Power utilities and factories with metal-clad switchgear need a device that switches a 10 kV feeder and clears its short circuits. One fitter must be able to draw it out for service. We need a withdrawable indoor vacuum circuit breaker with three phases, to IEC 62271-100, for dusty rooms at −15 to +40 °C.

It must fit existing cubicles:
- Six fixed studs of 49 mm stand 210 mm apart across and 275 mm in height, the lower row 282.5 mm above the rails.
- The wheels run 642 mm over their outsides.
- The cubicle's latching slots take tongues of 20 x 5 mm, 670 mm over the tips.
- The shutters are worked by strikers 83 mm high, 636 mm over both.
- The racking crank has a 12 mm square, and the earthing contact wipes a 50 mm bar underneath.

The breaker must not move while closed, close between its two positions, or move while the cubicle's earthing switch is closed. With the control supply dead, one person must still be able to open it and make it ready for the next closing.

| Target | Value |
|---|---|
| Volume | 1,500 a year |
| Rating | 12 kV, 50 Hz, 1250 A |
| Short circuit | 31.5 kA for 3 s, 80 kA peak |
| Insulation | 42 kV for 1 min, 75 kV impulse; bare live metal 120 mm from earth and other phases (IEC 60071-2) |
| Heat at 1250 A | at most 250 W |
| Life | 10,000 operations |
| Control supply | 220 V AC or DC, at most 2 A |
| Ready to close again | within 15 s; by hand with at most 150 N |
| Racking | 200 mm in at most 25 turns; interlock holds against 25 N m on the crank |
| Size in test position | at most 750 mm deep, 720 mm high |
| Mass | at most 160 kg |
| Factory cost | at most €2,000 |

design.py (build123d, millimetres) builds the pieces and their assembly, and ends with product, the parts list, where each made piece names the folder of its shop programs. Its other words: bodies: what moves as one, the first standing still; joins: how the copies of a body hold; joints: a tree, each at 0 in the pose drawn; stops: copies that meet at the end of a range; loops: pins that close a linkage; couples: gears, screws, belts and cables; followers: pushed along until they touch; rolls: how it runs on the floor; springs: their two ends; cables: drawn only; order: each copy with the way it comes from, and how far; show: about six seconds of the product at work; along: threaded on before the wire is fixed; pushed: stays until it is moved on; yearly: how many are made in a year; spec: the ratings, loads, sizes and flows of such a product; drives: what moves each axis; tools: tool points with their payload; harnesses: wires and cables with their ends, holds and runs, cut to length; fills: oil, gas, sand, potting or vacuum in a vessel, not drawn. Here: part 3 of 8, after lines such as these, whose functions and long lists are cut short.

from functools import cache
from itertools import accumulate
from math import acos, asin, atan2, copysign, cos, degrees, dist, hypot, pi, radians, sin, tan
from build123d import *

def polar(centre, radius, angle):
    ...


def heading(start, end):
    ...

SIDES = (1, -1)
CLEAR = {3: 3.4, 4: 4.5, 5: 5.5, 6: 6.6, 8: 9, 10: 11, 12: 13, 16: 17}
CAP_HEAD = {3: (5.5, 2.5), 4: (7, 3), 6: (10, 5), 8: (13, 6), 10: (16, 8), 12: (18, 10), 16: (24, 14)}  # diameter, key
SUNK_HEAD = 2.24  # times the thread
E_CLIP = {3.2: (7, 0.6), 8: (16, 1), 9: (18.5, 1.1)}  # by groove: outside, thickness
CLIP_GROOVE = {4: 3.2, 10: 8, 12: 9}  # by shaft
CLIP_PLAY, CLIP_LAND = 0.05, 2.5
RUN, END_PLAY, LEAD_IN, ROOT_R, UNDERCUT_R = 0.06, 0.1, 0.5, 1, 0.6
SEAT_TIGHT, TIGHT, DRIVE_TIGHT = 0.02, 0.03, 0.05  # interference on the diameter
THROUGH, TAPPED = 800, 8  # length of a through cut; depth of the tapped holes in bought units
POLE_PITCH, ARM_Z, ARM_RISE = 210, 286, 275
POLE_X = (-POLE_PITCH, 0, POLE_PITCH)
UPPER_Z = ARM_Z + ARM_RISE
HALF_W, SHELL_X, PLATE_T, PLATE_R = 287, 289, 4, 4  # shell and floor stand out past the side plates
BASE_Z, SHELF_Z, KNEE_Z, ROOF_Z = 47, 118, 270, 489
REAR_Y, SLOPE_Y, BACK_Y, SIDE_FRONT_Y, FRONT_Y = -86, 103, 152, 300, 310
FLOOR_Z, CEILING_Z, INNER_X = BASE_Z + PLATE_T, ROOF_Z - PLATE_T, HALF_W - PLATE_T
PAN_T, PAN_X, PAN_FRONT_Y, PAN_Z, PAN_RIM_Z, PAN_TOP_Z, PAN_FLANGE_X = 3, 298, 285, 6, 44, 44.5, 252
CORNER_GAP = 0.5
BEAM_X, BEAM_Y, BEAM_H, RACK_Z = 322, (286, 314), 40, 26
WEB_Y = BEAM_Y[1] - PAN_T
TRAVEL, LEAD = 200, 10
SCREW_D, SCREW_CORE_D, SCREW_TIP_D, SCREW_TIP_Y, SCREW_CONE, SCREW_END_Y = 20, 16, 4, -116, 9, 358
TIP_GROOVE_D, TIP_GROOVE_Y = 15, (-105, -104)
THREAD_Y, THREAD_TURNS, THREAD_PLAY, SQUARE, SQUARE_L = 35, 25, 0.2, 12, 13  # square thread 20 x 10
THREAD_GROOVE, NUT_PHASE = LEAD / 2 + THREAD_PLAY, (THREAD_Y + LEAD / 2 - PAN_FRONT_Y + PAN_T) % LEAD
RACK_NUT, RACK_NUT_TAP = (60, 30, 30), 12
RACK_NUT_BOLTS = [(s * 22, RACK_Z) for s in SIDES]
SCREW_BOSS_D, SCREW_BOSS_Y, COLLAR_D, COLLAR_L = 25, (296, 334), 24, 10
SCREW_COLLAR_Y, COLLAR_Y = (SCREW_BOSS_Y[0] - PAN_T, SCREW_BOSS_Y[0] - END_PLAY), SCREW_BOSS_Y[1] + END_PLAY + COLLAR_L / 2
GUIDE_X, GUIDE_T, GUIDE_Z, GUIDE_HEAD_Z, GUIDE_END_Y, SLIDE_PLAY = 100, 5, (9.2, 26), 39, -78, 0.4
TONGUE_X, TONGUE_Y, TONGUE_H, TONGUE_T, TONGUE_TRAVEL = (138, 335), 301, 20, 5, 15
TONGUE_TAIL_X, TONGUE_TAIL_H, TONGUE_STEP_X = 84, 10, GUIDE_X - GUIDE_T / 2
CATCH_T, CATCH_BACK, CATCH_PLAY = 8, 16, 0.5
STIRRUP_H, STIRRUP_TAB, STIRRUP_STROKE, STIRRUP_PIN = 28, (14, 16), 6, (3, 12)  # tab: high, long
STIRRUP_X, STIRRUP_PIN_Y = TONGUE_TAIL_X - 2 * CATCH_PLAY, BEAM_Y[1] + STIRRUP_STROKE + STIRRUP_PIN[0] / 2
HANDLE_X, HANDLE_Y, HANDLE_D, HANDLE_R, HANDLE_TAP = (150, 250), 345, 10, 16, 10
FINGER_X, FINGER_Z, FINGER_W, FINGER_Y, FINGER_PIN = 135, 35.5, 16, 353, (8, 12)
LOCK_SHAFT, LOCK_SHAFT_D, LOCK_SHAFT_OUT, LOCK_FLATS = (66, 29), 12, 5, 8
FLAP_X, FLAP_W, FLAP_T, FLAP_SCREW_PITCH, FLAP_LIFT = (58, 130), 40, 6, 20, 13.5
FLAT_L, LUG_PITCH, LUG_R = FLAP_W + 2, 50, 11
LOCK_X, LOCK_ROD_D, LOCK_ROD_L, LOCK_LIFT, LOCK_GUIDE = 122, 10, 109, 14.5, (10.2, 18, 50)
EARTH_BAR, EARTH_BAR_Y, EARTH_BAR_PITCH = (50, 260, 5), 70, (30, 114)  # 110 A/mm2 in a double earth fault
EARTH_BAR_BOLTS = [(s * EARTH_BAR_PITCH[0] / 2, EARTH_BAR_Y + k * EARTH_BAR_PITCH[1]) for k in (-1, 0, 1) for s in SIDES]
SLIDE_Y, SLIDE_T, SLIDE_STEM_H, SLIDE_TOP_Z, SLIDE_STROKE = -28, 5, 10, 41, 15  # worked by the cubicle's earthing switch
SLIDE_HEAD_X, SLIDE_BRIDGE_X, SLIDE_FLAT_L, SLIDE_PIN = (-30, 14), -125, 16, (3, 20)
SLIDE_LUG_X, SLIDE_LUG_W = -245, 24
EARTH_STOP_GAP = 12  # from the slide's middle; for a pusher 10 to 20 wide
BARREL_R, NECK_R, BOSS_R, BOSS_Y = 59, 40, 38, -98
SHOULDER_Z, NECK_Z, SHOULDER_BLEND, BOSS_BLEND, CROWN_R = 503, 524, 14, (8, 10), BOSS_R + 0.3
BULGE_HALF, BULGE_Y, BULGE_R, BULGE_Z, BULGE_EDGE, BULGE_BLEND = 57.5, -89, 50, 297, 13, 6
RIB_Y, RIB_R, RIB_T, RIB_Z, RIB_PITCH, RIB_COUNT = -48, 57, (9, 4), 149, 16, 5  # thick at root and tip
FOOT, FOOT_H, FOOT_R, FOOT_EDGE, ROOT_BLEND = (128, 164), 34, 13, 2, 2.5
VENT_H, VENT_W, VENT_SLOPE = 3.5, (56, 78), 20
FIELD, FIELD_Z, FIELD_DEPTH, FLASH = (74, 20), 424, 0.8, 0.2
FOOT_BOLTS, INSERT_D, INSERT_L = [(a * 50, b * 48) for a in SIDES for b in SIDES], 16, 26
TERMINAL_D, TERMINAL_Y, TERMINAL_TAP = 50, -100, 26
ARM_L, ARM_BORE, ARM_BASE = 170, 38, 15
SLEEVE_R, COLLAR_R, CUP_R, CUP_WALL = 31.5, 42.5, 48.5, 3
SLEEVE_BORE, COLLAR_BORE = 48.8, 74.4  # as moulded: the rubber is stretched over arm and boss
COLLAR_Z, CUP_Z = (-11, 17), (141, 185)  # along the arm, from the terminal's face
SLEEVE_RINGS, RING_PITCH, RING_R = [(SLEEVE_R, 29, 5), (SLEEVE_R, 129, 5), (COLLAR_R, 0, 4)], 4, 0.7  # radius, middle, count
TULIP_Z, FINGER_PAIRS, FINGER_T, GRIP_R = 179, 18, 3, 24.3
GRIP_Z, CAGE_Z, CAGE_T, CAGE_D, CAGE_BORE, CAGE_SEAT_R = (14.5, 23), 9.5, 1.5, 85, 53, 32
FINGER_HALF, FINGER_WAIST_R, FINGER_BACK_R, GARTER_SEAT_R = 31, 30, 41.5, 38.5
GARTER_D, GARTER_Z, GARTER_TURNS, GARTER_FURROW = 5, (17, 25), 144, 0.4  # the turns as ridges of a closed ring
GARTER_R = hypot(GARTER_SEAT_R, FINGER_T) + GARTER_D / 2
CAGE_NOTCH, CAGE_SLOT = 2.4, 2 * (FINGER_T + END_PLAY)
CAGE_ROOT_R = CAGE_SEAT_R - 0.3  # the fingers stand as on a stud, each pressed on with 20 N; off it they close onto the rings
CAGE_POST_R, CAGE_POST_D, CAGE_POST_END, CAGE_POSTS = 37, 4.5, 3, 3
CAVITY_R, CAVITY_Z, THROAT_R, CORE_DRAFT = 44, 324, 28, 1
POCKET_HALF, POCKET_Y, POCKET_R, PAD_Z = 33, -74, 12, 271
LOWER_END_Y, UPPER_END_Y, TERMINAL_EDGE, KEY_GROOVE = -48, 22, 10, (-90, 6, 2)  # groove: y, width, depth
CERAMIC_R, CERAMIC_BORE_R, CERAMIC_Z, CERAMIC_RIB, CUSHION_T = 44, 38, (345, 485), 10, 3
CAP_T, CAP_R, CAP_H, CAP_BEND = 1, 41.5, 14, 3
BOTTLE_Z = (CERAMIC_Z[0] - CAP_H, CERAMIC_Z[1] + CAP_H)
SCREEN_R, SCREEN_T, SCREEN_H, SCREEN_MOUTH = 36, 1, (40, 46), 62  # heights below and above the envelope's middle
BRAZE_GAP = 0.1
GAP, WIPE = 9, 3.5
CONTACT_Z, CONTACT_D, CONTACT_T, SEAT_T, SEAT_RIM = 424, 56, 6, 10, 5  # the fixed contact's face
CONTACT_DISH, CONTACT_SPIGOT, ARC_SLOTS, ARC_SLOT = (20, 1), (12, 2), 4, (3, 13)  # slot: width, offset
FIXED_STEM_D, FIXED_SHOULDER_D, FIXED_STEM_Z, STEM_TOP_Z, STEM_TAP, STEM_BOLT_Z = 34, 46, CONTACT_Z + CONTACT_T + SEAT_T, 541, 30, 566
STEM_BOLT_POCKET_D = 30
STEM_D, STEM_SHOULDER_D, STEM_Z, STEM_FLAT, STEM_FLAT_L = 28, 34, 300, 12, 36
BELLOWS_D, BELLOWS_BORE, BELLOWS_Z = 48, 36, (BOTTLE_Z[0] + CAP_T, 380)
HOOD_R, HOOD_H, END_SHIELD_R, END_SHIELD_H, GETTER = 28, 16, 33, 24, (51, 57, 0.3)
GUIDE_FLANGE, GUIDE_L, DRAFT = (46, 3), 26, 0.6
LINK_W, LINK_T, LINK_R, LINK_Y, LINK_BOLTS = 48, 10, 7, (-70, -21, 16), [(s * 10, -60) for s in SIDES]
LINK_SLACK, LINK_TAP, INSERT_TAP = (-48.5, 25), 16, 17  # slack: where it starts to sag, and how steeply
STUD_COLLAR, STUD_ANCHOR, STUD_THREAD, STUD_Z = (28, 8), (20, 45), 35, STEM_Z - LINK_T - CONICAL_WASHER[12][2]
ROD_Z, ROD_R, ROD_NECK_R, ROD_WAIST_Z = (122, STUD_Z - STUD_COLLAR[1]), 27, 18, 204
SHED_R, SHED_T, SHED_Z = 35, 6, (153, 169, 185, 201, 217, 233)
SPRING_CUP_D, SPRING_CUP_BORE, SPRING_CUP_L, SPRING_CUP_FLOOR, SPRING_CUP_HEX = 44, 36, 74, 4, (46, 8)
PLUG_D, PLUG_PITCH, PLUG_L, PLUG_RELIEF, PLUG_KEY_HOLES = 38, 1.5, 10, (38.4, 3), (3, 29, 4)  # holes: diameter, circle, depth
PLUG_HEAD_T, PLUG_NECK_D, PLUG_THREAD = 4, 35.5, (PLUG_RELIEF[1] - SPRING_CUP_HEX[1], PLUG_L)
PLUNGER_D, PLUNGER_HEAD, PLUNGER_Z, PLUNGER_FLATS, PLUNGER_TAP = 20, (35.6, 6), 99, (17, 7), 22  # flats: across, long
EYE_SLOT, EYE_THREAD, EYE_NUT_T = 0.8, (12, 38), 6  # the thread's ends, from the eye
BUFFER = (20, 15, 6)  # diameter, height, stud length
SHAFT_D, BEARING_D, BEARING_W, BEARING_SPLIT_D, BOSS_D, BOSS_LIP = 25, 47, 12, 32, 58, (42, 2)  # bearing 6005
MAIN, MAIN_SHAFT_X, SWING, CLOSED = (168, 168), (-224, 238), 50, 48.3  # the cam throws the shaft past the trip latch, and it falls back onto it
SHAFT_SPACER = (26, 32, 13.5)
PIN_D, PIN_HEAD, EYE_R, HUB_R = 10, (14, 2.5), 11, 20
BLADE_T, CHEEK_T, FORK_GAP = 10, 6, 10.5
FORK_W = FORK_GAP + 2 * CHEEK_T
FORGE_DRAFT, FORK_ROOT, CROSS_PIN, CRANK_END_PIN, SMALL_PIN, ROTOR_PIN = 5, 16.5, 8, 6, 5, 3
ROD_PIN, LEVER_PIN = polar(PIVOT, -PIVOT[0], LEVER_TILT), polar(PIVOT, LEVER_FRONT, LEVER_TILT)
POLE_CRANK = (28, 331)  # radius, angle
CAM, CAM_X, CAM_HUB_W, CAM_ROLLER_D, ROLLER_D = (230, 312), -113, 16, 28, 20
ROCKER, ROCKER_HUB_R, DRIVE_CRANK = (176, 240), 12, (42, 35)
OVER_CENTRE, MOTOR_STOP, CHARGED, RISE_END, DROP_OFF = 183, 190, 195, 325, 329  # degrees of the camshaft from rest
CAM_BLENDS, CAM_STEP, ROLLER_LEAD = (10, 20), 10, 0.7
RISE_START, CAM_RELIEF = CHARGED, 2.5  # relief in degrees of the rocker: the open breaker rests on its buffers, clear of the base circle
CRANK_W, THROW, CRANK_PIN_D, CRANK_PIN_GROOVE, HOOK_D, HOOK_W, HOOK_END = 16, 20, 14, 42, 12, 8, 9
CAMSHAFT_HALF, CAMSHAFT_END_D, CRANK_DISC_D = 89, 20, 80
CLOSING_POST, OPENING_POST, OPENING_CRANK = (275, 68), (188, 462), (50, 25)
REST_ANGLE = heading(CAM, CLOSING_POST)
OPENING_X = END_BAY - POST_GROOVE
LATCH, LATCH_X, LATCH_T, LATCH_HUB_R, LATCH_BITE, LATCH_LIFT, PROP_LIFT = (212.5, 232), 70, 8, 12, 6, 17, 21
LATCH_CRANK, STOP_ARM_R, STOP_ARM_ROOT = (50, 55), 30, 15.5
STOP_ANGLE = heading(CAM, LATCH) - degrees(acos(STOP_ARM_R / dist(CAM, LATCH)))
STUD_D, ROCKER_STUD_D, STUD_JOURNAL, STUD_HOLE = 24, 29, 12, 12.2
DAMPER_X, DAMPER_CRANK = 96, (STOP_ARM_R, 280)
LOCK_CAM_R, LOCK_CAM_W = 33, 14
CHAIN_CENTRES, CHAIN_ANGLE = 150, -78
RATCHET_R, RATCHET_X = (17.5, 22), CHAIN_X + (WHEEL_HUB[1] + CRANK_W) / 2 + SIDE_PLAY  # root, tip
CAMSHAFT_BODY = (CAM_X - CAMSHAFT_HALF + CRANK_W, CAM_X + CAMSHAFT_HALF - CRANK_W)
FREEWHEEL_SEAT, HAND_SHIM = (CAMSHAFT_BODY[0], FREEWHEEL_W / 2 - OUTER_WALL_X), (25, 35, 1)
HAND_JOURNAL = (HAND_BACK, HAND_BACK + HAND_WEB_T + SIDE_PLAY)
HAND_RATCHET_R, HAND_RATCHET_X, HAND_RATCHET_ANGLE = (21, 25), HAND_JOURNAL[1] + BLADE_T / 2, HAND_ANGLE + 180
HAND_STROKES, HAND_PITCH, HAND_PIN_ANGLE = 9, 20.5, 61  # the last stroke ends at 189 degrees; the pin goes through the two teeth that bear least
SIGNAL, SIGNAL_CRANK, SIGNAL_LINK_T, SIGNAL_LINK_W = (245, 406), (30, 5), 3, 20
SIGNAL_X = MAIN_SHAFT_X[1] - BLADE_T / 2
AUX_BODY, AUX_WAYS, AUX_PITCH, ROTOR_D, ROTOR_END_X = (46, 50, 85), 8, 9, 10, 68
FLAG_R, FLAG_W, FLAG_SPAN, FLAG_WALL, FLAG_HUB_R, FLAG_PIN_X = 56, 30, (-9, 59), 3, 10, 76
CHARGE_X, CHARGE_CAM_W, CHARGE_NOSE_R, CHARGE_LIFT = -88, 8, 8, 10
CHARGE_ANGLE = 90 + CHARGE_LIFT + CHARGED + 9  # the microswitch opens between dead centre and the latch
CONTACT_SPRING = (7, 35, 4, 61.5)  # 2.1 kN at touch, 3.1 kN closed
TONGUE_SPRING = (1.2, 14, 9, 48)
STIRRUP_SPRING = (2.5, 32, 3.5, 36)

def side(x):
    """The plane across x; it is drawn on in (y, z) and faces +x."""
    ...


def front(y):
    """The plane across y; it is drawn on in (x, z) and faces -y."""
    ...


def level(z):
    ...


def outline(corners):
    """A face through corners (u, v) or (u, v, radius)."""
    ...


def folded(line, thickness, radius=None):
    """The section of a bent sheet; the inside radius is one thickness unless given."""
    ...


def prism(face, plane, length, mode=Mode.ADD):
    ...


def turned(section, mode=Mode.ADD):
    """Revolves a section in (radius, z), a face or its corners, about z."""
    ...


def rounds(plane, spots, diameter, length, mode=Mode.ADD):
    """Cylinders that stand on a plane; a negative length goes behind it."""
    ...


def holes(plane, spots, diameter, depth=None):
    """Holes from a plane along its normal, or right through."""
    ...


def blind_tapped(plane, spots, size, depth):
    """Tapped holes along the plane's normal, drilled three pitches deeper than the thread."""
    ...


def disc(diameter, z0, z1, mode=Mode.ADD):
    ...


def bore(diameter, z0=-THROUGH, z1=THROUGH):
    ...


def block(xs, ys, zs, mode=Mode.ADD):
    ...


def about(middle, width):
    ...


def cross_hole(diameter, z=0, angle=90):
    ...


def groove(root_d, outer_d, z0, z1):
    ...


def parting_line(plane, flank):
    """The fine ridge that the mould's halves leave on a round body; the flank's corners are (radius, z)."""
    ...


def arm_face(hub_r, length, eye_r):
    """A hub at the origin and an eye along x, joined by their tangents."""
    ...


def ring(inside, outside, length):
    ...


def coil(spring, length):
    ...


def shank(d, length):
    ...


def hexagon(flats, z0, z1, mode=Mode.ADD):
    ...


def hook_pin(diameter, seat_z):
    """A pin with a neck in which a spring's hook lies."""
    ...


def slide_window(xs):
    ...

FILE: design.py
def make_tongue_lock():
    """A stirrup. The truck pushes it in at the test position, and only then do its windows let the tongues' tails pass."""
    end = WEB_Y + STIRRUP_TAB[1]
    with BuildPart() as part:
        prism(folded([(-STIRRUP_X, end), (-STIRRUP_X, PAN_FRONT_Y), (STIRRUP_X, PAN_FRONT_Y), (STIRRUP_X, end)], PAN_T),
              level(RACK_Z - STIRRUP_H / 2), STIRRUP_H)
        for s in SIDES:
            block((-STIRRUP_X, STIRRUP_X), (WEB_Y, end), (RACK_Z + s * STIRRUP_TAB[0] / 2, RACK_Z + s * STIRRUP_H), Mode.SUBTRACT)
        block((-STIRRUP_X, STIRRUP_X), about(TONGUE_Y, TONGUE_T + 2 * SLIDE_PLAY), about(RACK_Z, TONGUE_TAIL_H + 2 * SLIDE_PLAY), Mode.SUBTRACT)
        holes(front(0), [(0, RACK_Z)], SCREW_D + 2)
        holes(front(0), RACK_NUT_BOLTS, CAP_HEAD[6][0] + 2)
        holes(side(0), [(STIRRUP_PIN_Y, RACK_Z)], STIRRUP_PIN[0])
    return part.part


def make_tongue_catch():
    """A hook on the truck's front wall; z counts from the racking screw. Until the tongue is fully out, its tail holds the truck by it."""
    (rear, fore), nose, root = about(TONGUE_Y, TONGUE_T + 2 * CATCH_PLAY), WEB_Y - 2 * CATCH_PLAY, STIRRUP_H / 2
    throat = -TONGUE_TAIL_H / 2 - CATCH_PLAY
    with BuildPart() as part:
        prism(outline([(PAN_FRONT_Y, -CATCH_BACK), (nose, -CATCH_BACK, PLATE_R), (nose, -CATCH_PLAY, 2), (fore, -CATCH_PLAY), (fore, throat, ROOT_R),
                       (rear, throat, ROOT_R), (rear, root, PLATE_R), (PAN_FRONT_Y, root)]), side(TONGUE_STEP_X - CATCH_PLAY - CATCH_T), CATCH_T)
    return part.part


def make_tongue_lock_spring():
    return coil(STIRRUP_SPRING, WEB_Y - PAN_FRONT_Y - PAN_T)


def thread_turn(root_d, outer_d, width):
    """One turn of a square thread about z; its middle starts on +x at z = 0."""
    low, high = about(0, width)
    section = Plane.XZ * outline([(root_d / 2, low), (outer_d / 2, low), (outer_d / 2, high), (root_d / 2, high)])
    return Solid.sweep(section, Wire([Edge.make_helix(LEAD, LEAD, SCREW_D / 2)]), is_frenet=True)


def screw_spindle():
    """The racking screw's core, with its pointed tip and its thrust collar."""
    core = SCREW_CORE_D - RUN
    with BuildPart() as part:
        turned([(0, SCREW_TIP_Y), (SCREW_TIP_D / 2, SCREW_TIP_Y), (core / 2, SCREW_TIP_Y + SCREW_CONE), (core / 2, SCREW_END_Y), (0, SCREW_END_Y)])
        disc(SCREW_D, *SCREW_COLLAR_Y)
    return part.part


def make_racking_screw():
    """Along z, which lies along the truck's y."""
    flute = thread_turn(SCREW_CORE_D + 2 * THREAD_PLAY, SCREW_D + 2, THREAD_GROOVE)
    with BuildPart() as part:
        disc(SCREW_D, THREAD_Y, THREAD_Y + THREAD_TURNS * LEAD)
        for turn in range(-1, THREAD_TURNS + 1):
            add(Pos(0, 0, THREAD_Y + turn * LEAD) * flute, mode=Mode.SUBTRACT, clean=False)
        add(screw_spindle())
        groove(TIP_GROOVE_D, SCREW_CORE_D, *TIP_GROOVE_Y)
        with BuildSketch(level(SCREW_END_Y)):
            Circle(SCREW_D)
            Rectangle(SQUARE, SQUARE, mode=Mode.SUBTRACT)
        extrude(amount=-SQUARE_L, mode=Mode.SUBTRACT)
        for s in SIDES:  # for the earthing slide
            block(about(0, SCREW_D), (s * SQUARE / 2, s * SCREW_D), about(SLIDE_Y, SLIDE_FLAT_L), Mode.SUBTRACT)
        cross_hole(SMALL_PIN, COLLAR_Y)
    return part.part


def make_racking_nut():
    """Its face on z = 0 bears on the truck's front wall."""
    wide, long, high = RACK_NUT
    flute = thread_turn(SCREW_CORE_D, SCREW_D + 2 * THREAD_PLAY, THREAD_GROOVE)
    with BuildPart() as part:
        block(about(0, wide), about(0, high), (-long, 0))
        bore(SCREW_CORE_D + 4 * THREAD_PLAY)
        for turn in range(1, long // LEAD + 3):
            add(Pos(0, 0, NUT_PHASE - turn * LEAD) * flute, mode=Mode.SUBTRACT, clean=False)
        blind_tapped(level(0), [(x, 0) for x, _ in RACK_NUT_BOLTS], 6, -RACK_NUT_TAP)
    return part.part


def make_screw_collar():
    with BuildPart() as part:
        disc(COLLAR_D, *about(0, COLLAR_L))
        bore(SCREW_CORE_D)
        cross_hole(SMALL_PIN)
    return part.part


def make_latch_tongue():
    (heel, tip), half, tail = TONGUE_X, TONGUE_H / 2, TONGUE_TAIL_H / 2
    with BuildPart() as part:
        prism(outline([(TONGUE_TAIL_X, -tail), (heel, -tail), (heel, -half), (tip, -half, PAN_T), (tip, half, PAN_T), (heel, half), (heel, tail),
                       (TONGUE_STEP_X, tail), (TONGUE_STEP_X, 0), (TONGUE_TAIL_X, 0)]), level(-TONGUE_T / 2), TONGUE_T)
        holes(level(0), [(x, 0) for x in HANDLE_X], CLEAR[6])
    return part.part


def make_handle():
    (inner, outer), reach = HANDLE_X, HANDLE_Y - TONGUE_Y - TONGUE_T / 2
    with BuildPart() as part:
        with BuildLine(Plane.XZ):
            FilletPolyline((inner, 0), (inner, reach), (outer, reach), (outer, 0), radius=HANDLE_R)
        with BuildSketch():
            with Locations((inner, 0)):
                Circle(HANDLE_D / 2)
        sweep()
        blind_tapped(level(0), [(x, 0) for x in HANDLE_X], 6, HANDLE_TAP)
    return part.part


TONGUE_SPRING_L = TONGUE_X[0] - GUIDE_X - GUIDE_T / 2
SLIDE_SPRING_X = (SLIDE_LUG_X - PAN_T / 2 - TONGUE_SPRING_L, SLIDE_LUG_X - PAN_T / 2)
SLIDE_PIN_AT = (SLIDE_SPRING_X[0] - SLIDE_PIN[0] / 2, RACK_Z)


def make_tongue_spring():
    """One for each tongue, and one for the earthing slide."""
    return coil(TONGUE_SPRING, TONGUE_SPRING_L)


def make_earthing_slide():
    """The cubicle's earthing switch pushes it in as it closes; its keyhole then grips the racking screw's flats like a spanner."""
    (low, high), (neck, end), tip = about(RACK_Z, SLIDE_STEM_H), SLIDE_HEAD_X, -PAN_X - SLIDE_STROKE
    shoulder, foot, bridge = SLIDE_LUG_X + PAN_T / 2, GUIDE_Z[0], GUIDE_Z[1] + 1
    with BuildPart() as part:
        prism(outline([(tip, low, ROOT_R), (SLIDE_BRIDGE_X, low, 2), (SLIDE_BRIDGE_X, bridge, PAN_T), (neck, bridge, PAN_T), (neck, foot, PAN_T),
                       (end, foot, PAN_T), (end, SLIDE_TOP_Z, PAN_T), (shoulder, SLIDE_TOP_Z, PAN_T), (shoulder, high), (tip, high, ROOT_R)]),
              front(SLIDE_T / 2), SLIDE_T)
        holes(front(0), [(0, RACK_Z)], SCREW_CORE_D + 2)
        block((-SLIDE_STROKE - SCREW_CORE_D / 2, 0), about(0, SLIDE_T), about(RACK_Z, SQUARE + SLIDE_PLAY), Mode.SUBTRACT)
        holes(front(0), [SLIDE_PIN_AT], SLIDE_PIN[0])
    return part.part


def make_slide_lug():
    (rear, fore), floor = about(SLIDE_Y, SLIDE_LUG_W), PAN_Z + PAN_T
    with BuildPart() as part:
        prism(outline([(rear, floor), (fore, floor), (fore, SLIDE_TOP_Z, PAN_T), (rear, SLIDE_TOP_Z, PAN_T)]), side(-PAN_T / 2), PAN_T)
        slide_window(about(0, PAN_T))
    return part.part


def make_earthing_stop():
    """Stands in the way of the cubicle's earthing switch once the slide has left it. Its back lies on x = 0."""
    start = SLIDE_Y + EARTH_STOP_GAP
    with BuildPart() as part:
        block((-SLIDE_STROKE, 0), (start, start + TRAVEL), about(RACK_Z, SLIDE_STROKE))
        chamfer(part.edges().group_by(Axis.X)[0], LEAD_IN)
    return part.part


def make_door_finger():
    """Reaches the lock of the cubicle's door."""
    half = FINGER_W / 2
    with BuildPart() as part:
        disc(FINGER_W, 0, PAN_T)
        block((-half, half), (BEAM_Y[1] - FINGER_Y, 0), (0, PAN_T))
        bore(FINGER_PIN[0] - SEAT_TIGHT)
    return part.part


FLAP_SCREW_Y = about(MAIN[0], FLAP_SCREW_PITCH)
LOCK_CLIP_Y = (REAR_Y - END_PLAY - E_CLIP[9][1], REAR_Y + PAN_T + END_PLAY)  # on both sides of the rear wall


def make_interlock_shaft():
    """Along z, which lies along the truck's y."""
    with BuildPart() as part:
        disc(LOCK_SHAFT_D, REAR_Y - LOCK_SHAFT_OUT, PAN_FRONT_Y - CORNER_GAP)
        chamfer(part.edges().filter_by(GeomType.CIRCLE), LEAD_IN)
        for y in LOCK_CLIP_Y:
            groove(CLIP_GROOVE[LOCK_SHAFT_D], LOCK_SHAFT_D, y, y + E_CLIP[9][1] + CLIP_PLAY)
        for s in SIDES:
            block(about(0, LOCK_SHAFT_D), (s * LOCK_FLATS / 2, s * LOCK_SHAFT_D), about(MAIN[0], FLAT_L), Mode.SUBTRACT)
        for y in FLAP_SCREW_Y:
            cross_hole(CLEAR[5], y)
    return part.part


def make_interlock_flap():
    """Quenched and tempered to a yield of at least 1000 MPa: by it a closed breaker stops the truck."""
    with BuildPart() as part:
        block([x - LOCK_SHAFT[0] for x in FLAP_X], about(0, FLAP_W), (0, FLAP_T))
        fillet(part.edges().filter_by(Axis.Z), PAN_T)
        holes(level(0), [(0, y) for y in about(0, FLAP_SCREW_PITCH)], 5)
    return part.part


def make_interlock_rod():
    r = LOCK_ROD_D / 2
    with BuildPart() as part:
        turned([(0, 0), (r, 0, r - 1), (r, LOCK_ROD_L, LEAD_IN), (0, LOCK_ROD_L)])
    return part.part


def make_earthing_bar():
    wide, long, thick = EARTH_BAR
    with BuildPart() as part:
        block(about(0, wide), about(EARTH_BAR_Y, long), (-thick, 0))
        chamfer(part.edges().filter_by(Axis.X).group_by(Axis.Z)[0], thick / 2)
        with Locations(*[Plane((x, y, -thick), z_dir=(0, 0, -1)) for x, y in EARTH_BAR_BOLTS]):
            CounterSinkHole(CLEAR[6] / 2, SUNK_HEAD * 3, thick, counter_sink_angle=90)
    return part.part


# ================================================================ pole
CAP_LINE = [(CAP_R, 0), (CAP_R, CAP_H), (FIXED_STEM_D / 2, CAP_H)]
SCREEN_LINE = [(SCREEN_R, -SCREEN_H[0]), (SCREEN_R, SCREEN_H[1]), (SCREEN_MOUTH / 2, SCREEN_H[1])]
HOOD_LINE = [(HOOD_R, -HOOD_H), (HOOD_R, SCREEN_T), (STEM_D / 2, SCREEN_T)]
END_SHIELD_LINE = [(END_SHIELD_R, -END_SHIELD_H), (END_SHIELD_R, 0), (BELLOWS_D / 2 + 1, 0)]


def terminal_bar(end_y, edge):
    """A terminal before it is milled and drilled: along y, with a groove that keys it in the resin."""
    r, (middle, wide, deep) = TERMINAL_D / 2, KEY_GROOVE
    rear, fore = about(middle, wide)
    with BuildPart() as part:
        revolve(outline([(0, TERMINAL_Y), (r, TERMINAL_Y), (r, rear), (r - deep, rear + 1), (r - deep, fore - 1), (r, fore),
                         (r, end_y, edge), (0, end_y)]), Axis.Y)
    return part.part


def make_upper_terminal():
    with BuildPart() as part:
        add(terminal_bar(UPPER_END_Y, TERMINAL_EDGE))
        blind_tapped(front(TERMINAL_Y), [(0, 0)], 16, -TERMINAL_TAP)
        bore(FIXED_STEM_D, -TERMINAL_D, STEM_TOP_Z - UPPER_Z)
        bore(STEM_BOLT_POCKET_D, STEM_BOLT_Z - UPPER_Z, TERMINAL_D)
        bore(CLEAR[12])
    return part.part


def make_lower_terminal():
    with BuildPart() as part:
        add(terminal_bar(LOWER_END_Y, CAP_BEND))
        block(about(0, TERMINAL_D), (POCKET_Y, 0), (-TERMINAL_D, PAD_Z - ARM_Z), Mode.SUBTRACT)
        blind_tapped(front(TERMINAL_Y), [(0, 0)], 16, -TERMINAL_TAP)
        blind_tapped(level(PAD_Z - ARM_Z), LINK_BOLTS, 8, LINK_TAP)
    return part.part


def insert_blank():
    with BuildPart() as part:
        hexagon(INSERT_D, 0, INSERT_L)
        groove(INSERT_D - 2, INSERT_D + 2, *about(INSERT_L / 2, KEY_GROOVE[1]))
    return part.part


def make_foot_insert():
    with BuildPart() as part:
        add(insert_blank())
        blind_tapped(level(0), [(0, 0)], 10, INSERT_TAP)
    return part.part


def pole_rib(top):
    """Its root rises so far over the middle of its tip."""
    (root, tip), wall = (thick / 2 for thick in RIB_T), RIB_Y - BULGE_Y - 1
    with BuildPart() as part:
        turned([(0, -root), (wall, -root), (RIB_R, -tip, tip), (RIB_R, tip, tip), (wall, top), (0, top)])
    return part.part


def pole_form():
    """The outside of the casting."""
    with BuildPart() as bulge:
        prism(outline([(-BULGE_HALF, 0), (-BULGE_HALF, BULGE_Y, BULGE_R), (BULGE_HALF, BULGE_Y, BULGE_R), (BULGE_HALF, 0)]),
              level(RIB_Z), BULGE_Z - RIB_Z)
        fillet(bulge.edges().group_by(Axis.Z)[-1].sort_by(Axis.Y)[:-1], BULGE_EDGE)
    with BuildPart() as foot:
        with BuildSketch(level(SHELF_Z)):
            RectangleRounded(*FOOT, FOOT_R)
        extrude(amount=FOOT_H)
        fillet(foot.edges().group_by(Axis.Z)[-1], FOOT_EDGE)
        with BuildSketch(level(SHELF_Z)):
            Rectangle(VENT_W[0], 2 * FOOT[1])
            Rectangle(2 * FOOT[0], VENT_W[1])
        extrude(amount=VENT_H, taper=VENT_SLOPE, mode=Mode.SUBTRACT)
        add(Pos(0, RIB_Y, SHELF_Z + FOOT_H - RIB_T[1] / 2) * pole_rib(RIB_T[1] / 2))  # level with the foot's top
    crown = UPPER_Z + CROWN_R
    flank = [(BARREL_R, RIB_Z), (BARREL_R, SHOULDER_Z, SHOULDER_BLEND), (NECK_R, NECK_Z, SHOULDER_BLEND), (NECK_R, crown, CROWN_R)]
    with BuildPart() as part:
        revolve(Plane.YZ * outline([(0, RIB_Z), *flank, (0, crown)]), Axis.Z)
        for z, blend in zip((ARM_Z, UPPER_Z), BOSS_BLEND):
            rounds(front(0), [(0, z)], 2 * BOSS_R, -BOSS_Y)
            fillet([e for e in part.edges(Select.NEW) if e.center().Y > BOSS_Y + 1], blend)
        add(bulge.part)
        fillet([e for e in part.edges(Select.NEW) if e.center().Z > RIB_Z + 1], BULGE_BLEND)
        with Locations(*[(0, RIB_Y, RIB_Z + k * RIB_PITCH) for k in range(1, RIB_COUNT)]):
            add(pole_rib(RIB_T[0] / 2))
        fillet(part.edges(Select.NEW), ROOT_BLEND)
        add(foot.part)
        fillet(part.edges(Select.NEW), ROOT_BLEND)
        parting_line(front(0), flank)
    return part.part


def make_pole_body():
    end = [(CERAMIC_R + CUSHION_T, CUSHION_T, CUSHION_T - 1), (CAP_R, CUSHION_T), (CAP_R, CAP_H, CAP_BEND + CAP_T)]
    (low, high), mouth_r = CERAMIC_Z, CAVITY_R + (CAVITY_Z - SHELF_Z) * tan(radians(CORE_DRAFT))
    with BuildPart() as field:
        with BuildSketch(front(0)):
            with Locations((0, FIELD_Z)):
                RectangleRounded(*FIELD, CAP_BEND)
        extrude(amount=BARREL_R + 1)
        bore(2 * (BARREL_R - FIELD_DEPTH))
    with BuildPart() as lower_room:
        add(terminal_bar(LOWER_END_Y, CAP_BEND))
        block(about(0, TERMINAL_D), (POCKET_Y, 0), (-TERMINAL_D, PAD_Z - ARM_Z), Mode.SUBTRACT)
    with BuildPart() as part:
        add(pole_form())
        add(field.part, mode=Mode.SUBTRACT)
        turned([(0, SHELF_Z), (mouth_r, SHELF_Z), (CAVITY_R, CAVITY_Z, BULGE_BLEND), (THROAT_R, CAVITY_Z), (THROAT_R, BOTTLE_Z[0]),
                *[(r, low - z, *bend) for r, z, *bend in end[::-1]], *[(r, high + z, *bend) for r, z, *bend in end],
                (FIXED_STEM_D / 2, BOTTLE_Z[1]), (FIXED_STEM_D / 2, UPPER_Z), (0, UPPER_Z)], Mode.SUBTRACT)
        pocket = outline([(-POCKET_HALF, 0), (-POCKET_HALF, POCKET_Y, POCKET_R), (POCKET_HALF, POCKET_Y, POCKET_R), (POCKET_HALF, 0)])
        extrude(level(PAD_Z) * -pocket, amount=PAD_Z - SHELF_Z, taper=-CORE_DRAFT, mode=Mode.SUBTRACT)
        add(Pos(0, 0, ARM_Z) * lower_room.part, mode=Mode.SUBTRACT)
        add(Pos(0, 0, UPPER_Z) * terminal_bar(UPPER_END_Y, TERMINAL_EDGE), mode=Mode.SUBTRACT)
        add([Pos(x, y, SHELF_Z) * insert_blank() for x, y in FOOT_BOLTS], mode=Mode.SUBTRACT)
    return part.part


def make_cushion():
    """Covers the ceramic and both of its seals."""
    half = (CERAMIC_Z[1] - CERAMIC_Z[0]) / 2
    end = [(CERAMIC_R, half), (CAP_R, half), (CAP_R, half + CUSHION_T), (CERAMIC_R + CUSHION_T, half + CUSHION_T, CUSHION_T - 1)]
    with BuildPart() as part:
        turned(end + [(r, -z, *bend) for r, z, *bend in end[::-1]])
    return part.part


def make_envelope():
    with BuildPart() as part:
        disc(2 * CERAMIC_R, *about(0, CERAMIC_Z[1] - CERAMIC_Z[0]))
        bore(2 * (SCREEN_R + BRAZE_GAP))
        for s in SIDES:
            bore(2 * CERAMIC_BORE_R, s * CERAMIC_RIB / 2, s * THROUGH)
    return part.part


def make_end_cap():
    """An edge seal: only its thin rim stands on the ceramic, and gives as the braze cools."""
    with BuildPart() as part:
        turned(folded(CAP_LINE, CAP_T, CAP_BEND))
    return part.part


def make_vapour_shield():
    """Of soft copper, which gives where it is brazed into the ceramic's rib."""
    with BuildPart() as part:
        turned(folded(SCREEN_LINE, SCREEN_T, CAP_BEND))
    return part.part


def make_bellows_shield():
    with BuildPart() as part:
        turned(folded(HOOD_LINE, SCREEN_T, CAP_BEND))
    return part.part


def make_bellows():
    return ring(BELLOWS_BORE, BELLOWS_D, BELLOWS_Z[1] - BELLOWS_Z[0])


def make_end_shield():
    """Screens the brazed edge of the ceramic from the field and from metal vapour."""
    with BuildPart() as part:
        turned(folded(END_SHIELD_LINE, SCREEN_T, CAP_BEND))
    return part.part


def make_getter():
    return ring(*GETTER)

def arc_slots(depth):
    """Offset slots bend the current, whose field then drives the arc round the rim."""
    wide, offset = ARC_SLOT
    with BuildSketch() as sketch:
        with PolarLocations(offset, ARC_SLOTS):
            with Locations((0, CONTACT_D / 4)):
                SlotCenterToCenter(CONTACT_D / 2, wide, rotation=90)
    extrude(sketch.sketch, amount=depth, mode=Mode.SUBTRACT)


def make_contact():
    """The face lies on z = 0."""
    with BuildPart() as part:
        turned([(0, 0), (CONTACT_D / 2, 0, 2), (CONTACT_D / 2, CONTACT_T), (0, CONTACT_T)])
        bore(CONTACT_DISH[0], 0, CONTACT_DISH[1])
        bore(CONTACT_SPIGOT[0], CONTACT_T - CONTACT_SPIGOT[1], CONTACT_T)
        arc_slots(CONTACT_T)
    return part.part


def make_contact_seat():
    """Backs the contact's petals, and is slotted with them."""
    with BuildPart() as part:
        turned([(0, 0), (CONTACT_D / 2, 0), (CONTACT_D / 2, SEAT_RIM, CAP_BEND), (STEM_D / 2, SEAT_T), (0, SEAT_T)])
        bore(CONTACT_SPIGOT[0])
        arc_slots(SEAT_T)
    return part.part


def make_moving_contact():
    """Of the other hand: face to face the slots then lie over each other, and both fields drive the arc the same way."""
    return mirror(make_contact(), Plane.XZ)


def make_moving_contact_seat():
    return mirror(make_contact_seat(), Plane.XZ)


def make_fixed_stem():
    """From the seat's back upward."""
    shoulder, top, r = BOTTLE_Z[1] - CAP_T - FIXED_STEM_Z, STEM_TOP_Z - FIXED_STEM_Z, FIXED_STEM_D / 2
    with BuildPart() as part:
        turned([(0, 0), (STEM_D / 2, 0), (r, SEAT_T, CAP_BEND), (r, shoulder - SEAT_RIM, 2), (FIXED_SHOULDER_D / 2, shoulder - SEAT_RIM, 2),
                (FIXED_SHOULDER_D / 2, shoulder), (r, shoulder), (r, top), (0, top)])
        disc(CONTACT_SPIGOT[0], -SEAT_T - CONTACT_SPIGOT[1], 0)
        blind_tapped(level(top), [(0, 0)], 12, -STEM_TAP)
    return part.part


def make_moving_stem():
    shoulder, top = BELLOWS_Z[1] + SCREEN_T - STEM_Z, CONTACT_Z - GAP - CONTACT_T - SEAT_T - STEM_Z
    with BuildPart() as part:
        turned([(0, 0), (STEM_D / 2, 0), (STEM_D / 2, shoulder), (STEM_SHOULDER_D / 2, shoulder), (STEM_SHOULDER_D / 2, top - SEAT_RIM, CAP_BEND),
                (STEM_D / 2, top), (0, top)])
        disc(CONTACT_SPIGOT[0], top, top + SEAT_T + CONTACT_SPIGOT[1])
        block(about(0, STEM_D), (STEM_FLAT, STEM_D), (0, STEM_FLAT_L), Mode.SUBTRACT)
        blind_tapped(level(0), [(0, 0)], 12, STEM_TAP)
    return part.part


def make_stem_guide():
    """The flat in its flange keeps the stem from twisting the bellows."""
    flange_d, flange_t = GUIDE_FLANGE
    outer, inner, taper = (FIXED_STEM_D - END_PLAY) / 2, STEM_D / 2 + END_PLAY, GUIDE_L * tan(radians(DRAFT))
    with BuildPart() as part:
        turned([(inner, -flange_t), (flange_d / 2, -flange_t), (flange_d / 2, 0), (outer + flange_t, 0), (outer + 2 * ROOT_R, -ROOT_R, ROOT_R),
                (outer, -ROOT_R, ROOT_R - END_PLAY), (outer - taper, GUIDE_L), (inner + taper, GUIDE_L), (inner, 0)])
        block(about(0, STEM_D), (STEM_FLAT + END_PLAY, STEM_D / 2 + 1), (-flange_t, 0))
    return part.part


def link_line():
    """The link's underside. It sags between terminal and stem by enough for the stroke."""
    (rear, riser, fore), (start, angle) = LINK_Y, LINK_SLACK
    low, high = PAD_Z - LINK_T - STEM_Z, -LINK_T
    return [(rear, low), (start, low), (riser, low - (riser - start) * tan(radians(angle))), (riser, high), (fore, high)]


def make_flexible_link():
    """Solid only under its two clamps; between them the foils lie loose. Formed at mid-stroke, it follows with 15 N and 65 MPa."""
    with BuildPart() as part:
        prism(folded(link_line(), LINK_T, LINK_R), side(-LINK_W / 2), LINK_W)
        holes(level(0), LINK_BOLTS, CLEAR[8])
        bore(CLEAR[12])
    return part.part


def make_rod_stud():
    """Its collar, whose top lies on z = 0, clamps the flexible link under the stem through a conical washer."""
    (collar_d, collar_t), (anchor_d, anchor_l) = STUD_COLLAR, STUD_ANCHOR
    with BuildPart() as part:
        hexagon(anchor_d, -collar_t - anchor_l, -collar_t)
        groove(anchor_d - 4, anchor_d + 4, *about(-collar_t - anchor_l / 2, collar_t))
        disc(collar_d, -collar_t, 0)
        disc(12, 0, STUD_THREAD)
    return part.part


def cup_blank():
    with BuildPart() as part:
        turned([(0, 0), (SPRING_CUP_D / 2, 0), (SPRING_CUP_D / 2, SPRING_CUP_L, SPRING_CUP_FLOOR), (0, SPRING_CUP_L)])
        groove(SPRING_CUP_D - 3, SPRING_CUP_D, *about(SPRING_CUP_L / 2, PLUG_L))
    return part.part


def make_spring_cup():
    """The rod is screwed home by its hexagon, while a fork holds the flexible link's solid end, and with it the stem."""
    flats, high = SPRING_CUP_HEX
    with BuildPart() as part:
        add(cup_blank())
        hexagon(flats, -high, 0)
        bore(SPRING_CUP_BORE, 0, SPRING_CUP_L - SPRING_CUP_FLOOR)
        bore(PLUG_D, -high, PLUG_L)
        bore(PLUG_RELIEF[0], PLUG_L, PLUG_L + PLUG_RELIEF[1])
    return part.part


def make_insulating_rod():
    base, top = ROD_Z
    corners = [(0, 0), (ROD_R, 0)]
    for z in SHED_Z:
        low, high = about(z, SHED_T)
        roots = [ROD_R if h < ROD_WAIST_Z else ROD_NECK_R for h in (low, high)]
        corners += [(roots[0], low - base - 1, 1.5), (SHED_R, low - base + 1, 1.5), (SHED_R, high - base - 1, 1.5), (roots[1], high - base + 1, 1.5)]
    with BuildPart() as part:
        turned([*corners, (ROD_NECK_R, top - base, 2), (0, top - base)])
        add(cup_blank(), mode=Mode.SUBTRACT)
        add(Pos(0, 0, STUD_Z - base) * make_rod_stud(), mode=Mode.SUBTRACT)
    return part.part


def make_spring_plug():
    """Its head is drawn tight against the cup's mouth."""
    (key_d, circle, deep), seat = PLUG_KEY_HOLES, -SPRING_CUP_HEX[1]
    with BuildPart() as part:
        disc(SPRING_CUP_D, seat - PLUG_HEAD_T, seat)
        disc(PLUG_NECK_D, seat, PLUG_THREAD[0])
        disc(PLUG_D, *PLUG_THREAD)
        bore(PLUNGER_D)
        holes(level(seat - PLUG_HEAD_T), [(s * circle / 2, 0) for s in SIDES], key_d, deep)
    return part.part


def make_plunger():
    """Turned by its flats on the rod eye's thread, it sets the pole's gap and wipe by 2 each way; a thin nut locks it."""
    (flats, flat_l), neck = PLUNGER_FLATS, ROD_Z[0] + PLUG_L - PLUNGER_Z
    with BuildPart() as part:
        disc(PLUNGER_D - RUN, 0, neck)
        disc(PLUNGER_HEAD[0], neck, neck + PLUNGER_HEAD[1])
        for s in SIDES:
            block((s * flats / 2, s * PLUNGER_D), about(0, PLUNGER_D), (0, flat_l), Mode.SUBTRACT)
        blind_tapped(level(0), [(0, 0)], 12, PLUNGER_TAP)
    return part.part


def make_rod_eye():
    """The eye lies at the origin, slotted for the lever's arc."""
    blade = (FLOOR_Z + BUFFER[1] - ROD_PIN[1], EYE_THREAD[0])
    with BuildPart() as part:
        disc(PLUNGER_D, *blade)
        disc(12, *EYE_THREAD)
        for s in SIDES:
            block((s * BLADE_T / 2, s * PLUNGER_D), about(0, PLUNGER_D), (blade[0], blade[1] + LEAD_IN), Mode.SUBTRACT)
        with BuildSketch(side(0)):
            SlotCenterToCenter(EYE_SLOT, PIN_D)
        extrude(amount=BLADE_T, both=True, mode=Mode.SUBTRACT)
    return part.part


CONTACT_SPRING_Z = (ROD_Z[0] + PLUG_L + PLUNGER_HEAD[1], ROD_Z[0] + SPRING_CUP_L - SPRING_CUP_FLOOR)


def make_contact_spring():
    return coil(CONTACT_SPRING, CONTACT_SPRING_Z[1] - CONTACT_SPRING_Z[0])


def make_buffer():
    diameter, high, stud = BUFFER
    with BuildPart() as part:
        disc(diameter, 0, high)
        shank(6, stud)
    return part.part


# ================================================================ contact arm and tulip
def make_contact_arm():
    """The tulip's fingers sit in a shallow neck behind the bead at its tip."""
    r, near, far = TERMINAL_D / 2, TULIP_Z - GRIP_Z[1], TULIP_Z - GRIP_Z[0]
    with BuildPart() as part:
        turned([(CLEAR[16] / 2, 0), (r, 0), (r, near - 1.2), (GRIP_R, near), (GRIP_R, far), (r, far + 1), (r, ARM_L, 2),
                (ARM_BORE / 2, ARM_L, 1), (ARM_BORE / 2, ARM_BASE), (CLEAR[16] / 2, ARM_BASE)])
    return part.part


def make_arm_sleeve():
    (lip, collar), (cup, rim) = COLLAR_Z, CUP_Z
    boss_face, boss_r, arm_r = TERMINAL_Y - BOSS_Y, COLLAR_BORE / 2, SLEEVE_BORE / 2
    outside = [(COLLAR_R, lip, 2), (COLLAR_R, collar, 5), (SLEEVE_R, collar, 2), (SLEEVE_R, cup, 2), (CUP_R, cup, 4), (CUP_R, rim, 1)]
    with BuildPart() as part:
        turned([(0, lip), *outside, (0, rim)])
        parting_line(side(0), outside)
        turned([(0, lip - 1), (boss_r, lip - 1), (boss_r, boss_face), (arm_r, boss_face), (arm_r, cup + 2 * CUP_WALL),
                (CUP_R - CUP_WALL, cup + 2 * CUP_WALL, 1), (CUP_R - CUP_WALL, rim + 1), (0, rim + 1)], Mode.SUBTRACT)
        with BuildSketch(Plane.XZ):
            for radius, middle, count in SLEEVE_RINGS:
                with Locations((radius, middle)), GridLocations(0, RING_PITCH, 1, count):
                    RegularPolygon(RING_R, 4)
        revolve(axis=Axis.Z, mode=Mode.SUBTRACT)
    return part.part


def finger_corners():
    """In (distance from the tulip's axis, length); both ends are alike."""
    near, far = about(CAGE_Z, CAGE_NOTCH)
    half = [(FINGER_WAIST_R, near), (CAGE_SEAT_R, near), (CAGE_SEAT_R, far), (FINGER_WAIST_R, far), (FINGER_WAIST_R, far + 2),
            (GRIP_R, GRIP_Z[0], 2), (GRIP_R, GRIP_Z[1], 3), (FINGER_WAIST_R - 1, FINGER_HALF, 5), (FINGER_BACK_R, FINGER_HALF, 2)]
    for inner, outer in (about(z, GARTER_D) for z in GARTER_Z[::-1]):
        half += [(FINGER_BACK_R, outer), (GARTER_SEAT_R, outer, 2), (GARTER_SEAT_R, inner, 2), (FINGER_BACK_R, inner)]
    return half + [(r, -z, *bend) for r, z, *bend in half[::-1]]


def make_tulip_finger():
    with BuildPart() as part:
        prism(outline(finger_corners()), level(-FINGER_T / 2), FINGER_T)
    return part.part


CAGE_POST_SPOTS = [polar((0, 0), CAGE_POST_R, 180 / FINGER_PAIRS + 360 * k / CAGE_POSTS) for k in range(CAGE_POSTS)]


def make_tulip_ring():
    with BuildPart() as part:
        with BuildSketch():
            Circle(CAGE_D / 2)
            Circle(CAGE_BORE / 2, mode=Mode.SUBTRACT)
            with PolarLocations(CAGE_ROOT_R, FINGER_PAIRS):
                Rectangle(CAGE_D / 4, CAGE_SLOT, align=(Align.MIN, Align.CENTER), mode=Mode.SUBTRACT)
            with Locations(*CAGE_POST_SPOTS):
                Circle(CAGE_POST_END / 2, mode=Mode.SUBTRACT)
        extrude(amount=CAGE_T / 2, both=True)
    return part.part


def make_tulip_post():
    with BuildPart() as part:
        disc(CAGE_POST_D, *about(0, 2 * CAGE_Z - CAGE_T))
        disc(CAGE_POST_END + TIGHT, *about(0, 2 * CAGE_Z + CAGE_T))
    return part.part


def make_garter_spring():
    crest, furrow = (Plane.XZ * Pos(GARTER_R, 0) * Edge.make_circle(GARTER_D / 2 - depth) for depth in (0, GARTER_FURROW))
    flanks = [Face.make_surface_from_curves(crest, Rot(0, 0, s * 180 / GARTER_TURNS) * furrow) for s in SIDES]
    with BuildPart() as part:
        add(Solid(Shell([Rot(0, 0, 360 * k / GARTER_TURNS) * flank for k in range(GARTER_TURNS) for flank in flanks])), clean=False)
    return part.part


# ================================================================ drive
def crank_forging(radius, hub_r, width):
    with BuildPart() as part:
        extrude(arm_face(hub_r, radius, EYE_R), amount=width / 2, both=True, taper=FORGE_DRAFT)
    return part.part


def crank(radius, width, pin_d, eye_d=PIN_D, hub_r=HUB_R, shaft_d=SHAFT_D, fork_root=None):
    """The shaft lies along z and the arm along x; a cross pin carries the torque. Forked cranks are forged."""
    with BuildPart() as part:
        if fork_root:
            add(crank_forging(radius, hub_r, width))
            block((fork_root, 2 * radius), about(0, 2 * hub_r), about(0, FORK_GAP), Mode.SUBTRACT)
        else:
            prism(arm_face(hub_r, radius, EYE_R + (eye_d - PIN_D) / 2), level(-width / 2), width)
        bore(shaft_d)
        holes(level(0), [(radius, 0)], eye_d)
        if pin_d:
            cross_hole(pin_d)
    return part.part


def make_pole_crank():
    return crank(POLE_CRANK[0], FORK_W, CROSS_PIN, fork_root=FORK_ROOT)


def make_drive_crank():
    return crank(DRIVE_CRANK[0], FORK_W, CROSS_PIN, fork_root=FORK_ROOT + CHEEK_T)


def make_latch_crank():
    return crank(LATCH_CRANK[0], FORK_W, CROSS_PIN, fork_root=FORK_ROOT + CHEEK_T)


def make_stop_arm():
    """One stops the camshaft on the closing latch, one the main shaft on the damper."""
    return crank(STOP_ARM_R, FORK_W, CROSS_PIN, fork_root=STOP_ARM_ROOT)


def make_rocker():
    return crank(DRIVE_CRANK[0], FORK_W, None, hub_r=ROCKER_HUB_R, shaft_d=STUD_JOURNAL, fork_root=ROCKER_HUB_R)


def make_opening_crank():
    return crank(OPENING_CRANK[0], CRANK_W, CROSS_PIN, CRANK_PIN_D)


def make_closing_crank():
    """A full disc: as a flywheel it holds the contacts to 0.6 m/s when they close."""
    with BuildPart() as part:
        disc(CRANK_DISC_D, *about(0, CRANK_W))
        bore(CAMSHAFT_END_D)
        holes(level(0), [(THROW, 0)], CRANK_PIN_D)
        cross_hole(CRANK_END_PIN)
    return part.part


def make_signal_crank():
    return crank(SIGNAL_CRANK[0], BLADE_T, SMALL_PIN)


def make_switch_lever():
    return crank(SIGNAL_CRANK[0], BLADE_T, ROTOR_PIN, hub_r=FLAG_HUB_R, shaft_d=ROTOR_D)


def make_crank_pin():
    return hook_pin(CRANK_PIN_D + DRIVE_TIGHT, CRANK_PIN_GROOVE)


def lobed_cam(reach, nose_r, width):
    with BuildPart() as part:
        prism(arm_face(HUB_R, reach - nose_r, nose_r), level(-width / 2), width)
        bore(SHAFT_D)
        cross_hole(SMALL_PIN)
    return part.part


def make_charge_cam():
    return lobed_cam(HUB_R + CHARGE_NOSE_R, CHARGE_NOSE_R, CHARGE_CAM_W)


def make_interlock_cam():
    """Its finger stands over the interlock rod while the breaker is closed."""
    with BuildPart() as part:
        with BuildSketch():
            Rectangle(2 * LOCK_CAM_R, LOCK_CAM_W, align=(Align.MIN, Align.CENTER))
            Circle(LOCK_CAM_R, mode=Mode.INTERSECT)
            Circle(HUB_R)
        extrude(amount=BLADE_T / 2, both=True)
        bore(SHAFT_D)
        cross_hole(SMALL_PIN)
    return part.part


OPENING_CRANK_X = OPENING_X + CRANK_PIN_GROOVE - CRANK_W / 2
CLOSING_CRANK_X = [CAM_X + s * (CAMSHAFT_HALF - CRANK_W / 2) for s in SIDES]
CAM_PIN_X = CAM_X + (BLADE_T + CAM_HUB_W) / 2
# What is pinned to each shaft: x and the angle of its arm, by the pin's diameter.
MAIN_HUBS = {CROSS_PIN: [*[(x, POLE_CRANK[1]) for x in POLE_X], (CAM_X, DRIVE_CRANK[1]), (DAMPER_X, DAMPER_CRANK[1]),
                         (LATCH_X, LATCH_CRANK[1]), (OPENING_CRANK_X, OPENING_CRANK[1])],
             SMALL_PIN: [(LOCK_X, 270 + SWING), (SIGNAL_X, SIGNAL_CRANK[1])]}
CAM_HUBS = {CROSS_PIN: [(-LATCH_X, STOP_ANGLE + CHARGED), (CAM_PIN_X, 90), (RATCHET_X, CHAIN_ANGLE + 90)],
            SMALL_PIN: [(CHARGE_X, CHARGE_ANGLE), (HAND_RATCHET_X, HAND_RATCHET_ANGLE + HAND_PIN_ANGLE - 90)],
            CRANK_END_PIN: [(x, REST_ANGLE) for x in CLOSING_CRANK_X]}


def pin_holes(hubs):
    for diameter, places in hubs.items():
        for x, angle in places:
            cross_hole(diameter, x, angle + 90)


def make_main_shaft():
    """Along z, which lies along the breaker's x."""
    with BuildPart() as part:
        disc(SHAFT_D, *MAIN_SHAFT_X)
        chamfer(part.edges().filter_by(GeomType.CIRCLE), 2 * LEAD_IN)
        pin_holes(MAIN_HUBS)
    return part.part


def make_shaft_spacer():
    """Between an outer bearing and a pole crank; the two locate the main shaft."""
    return ring(*SHAFT_SPACER)


def make_camshaft():
    """Along z, which lies along the breaker's x."""
    with BuildPart() as part:
        disc(SHAFT_D, *CAMSHAFT_BODY)
        disc(SHAFT_D + SEAT_TIGHT, *FREEWHEEL_SEAT)  # n6
        chamfer([part.edges().filter_by(GeomType.CIRCLE).sort_by(Axis.Z)[k] for k in (0, -1)], LEAD_IN)
        groove(SHAFT_D - RUN, SHAFT_D, *HAND_JOURNAL)
        disc(CAMSHAFT_END_D, *about(CAM_X, 2 * CAMSHAFT_HALF))
        pin_holes(CAM_HUBS)
    return part.part


def cam_law(turn):
    """The swing of rocker and main shaft after the cam has turned so far from rest: steady, with a parabola at each end."""
    rise, (first, last) = RISE_END - RISE_START, CAM_BLENDS
    run = min(max(turn - RISE_START, 0), rise)
    lag = (first ** 2 - max(first - run, 0) ** 2) / (2 * first) + max(run - rise + last, 0) ** 2 / (2 * last)
    return (SWING + CAM_RELIEF) * (run - lag) / (rise - (first + last) / 2) - CAM_RELIEF


def roller_on_cam(turn):
    """The roller's centre as the cam sees it."""
    centre = polar(ROCKER, DRIVE_CRANK[0], DRIVE_CRANK[1] - cam_law(turn))
    return polar((0, 0), dist(CAM, centre), heading(CAM, centre) + turn)


def cam_point(turn):
    return polar(roller_on_cam(turn), CAM_ROLLER_D / 2, heading(roller_on_cam(turn - 0.01), roller_on_cam(turn + 0.01)) + 90)


def make_closing_cam():
    """Base circle while charging, a steady rise, a short dwell, then a drop that leaves the breaker free to trip."""
    tip = cam_point(DROP_OFF)
    root = polar((0, 0), hypot(*cam_point(0)), heading((0, 0), tip))
    with BuildPart() as part:
        with BuildSketch() as track:
            with BuildLine():
                ThreePointArc(root, cam_point(RISE_START / 2), cam_point(RISE_START))
                Spline(*[cam_point(turn) for turn in range(RISE_START, RISE_END + 1, 5)])
                ThreePointArc(cam_point(RISE_END), cam_point((RISE_END + DROP_OFF) / 2), tip)
                Line(tip, root)
            make_face()
            fillet(track.vertices().sort_by_distance((*root, 0))[0], CAM_ROLLER_D / 4)
        extrude(amount=BLADE_T / 2, both=True)
        disc(2 * HUB_R, BLADE_T / 2, BLADE_T / 2 + CAM_HUB_W)
        fillet(part.edges(Select.LAST).sort_by(Axis.Z)[0], ROOT_R)
        bore(SHAFT_D)
        cross_hole(CROSS_PIN, CAM_PIN_X - CAM_X, 0)
    return part.part
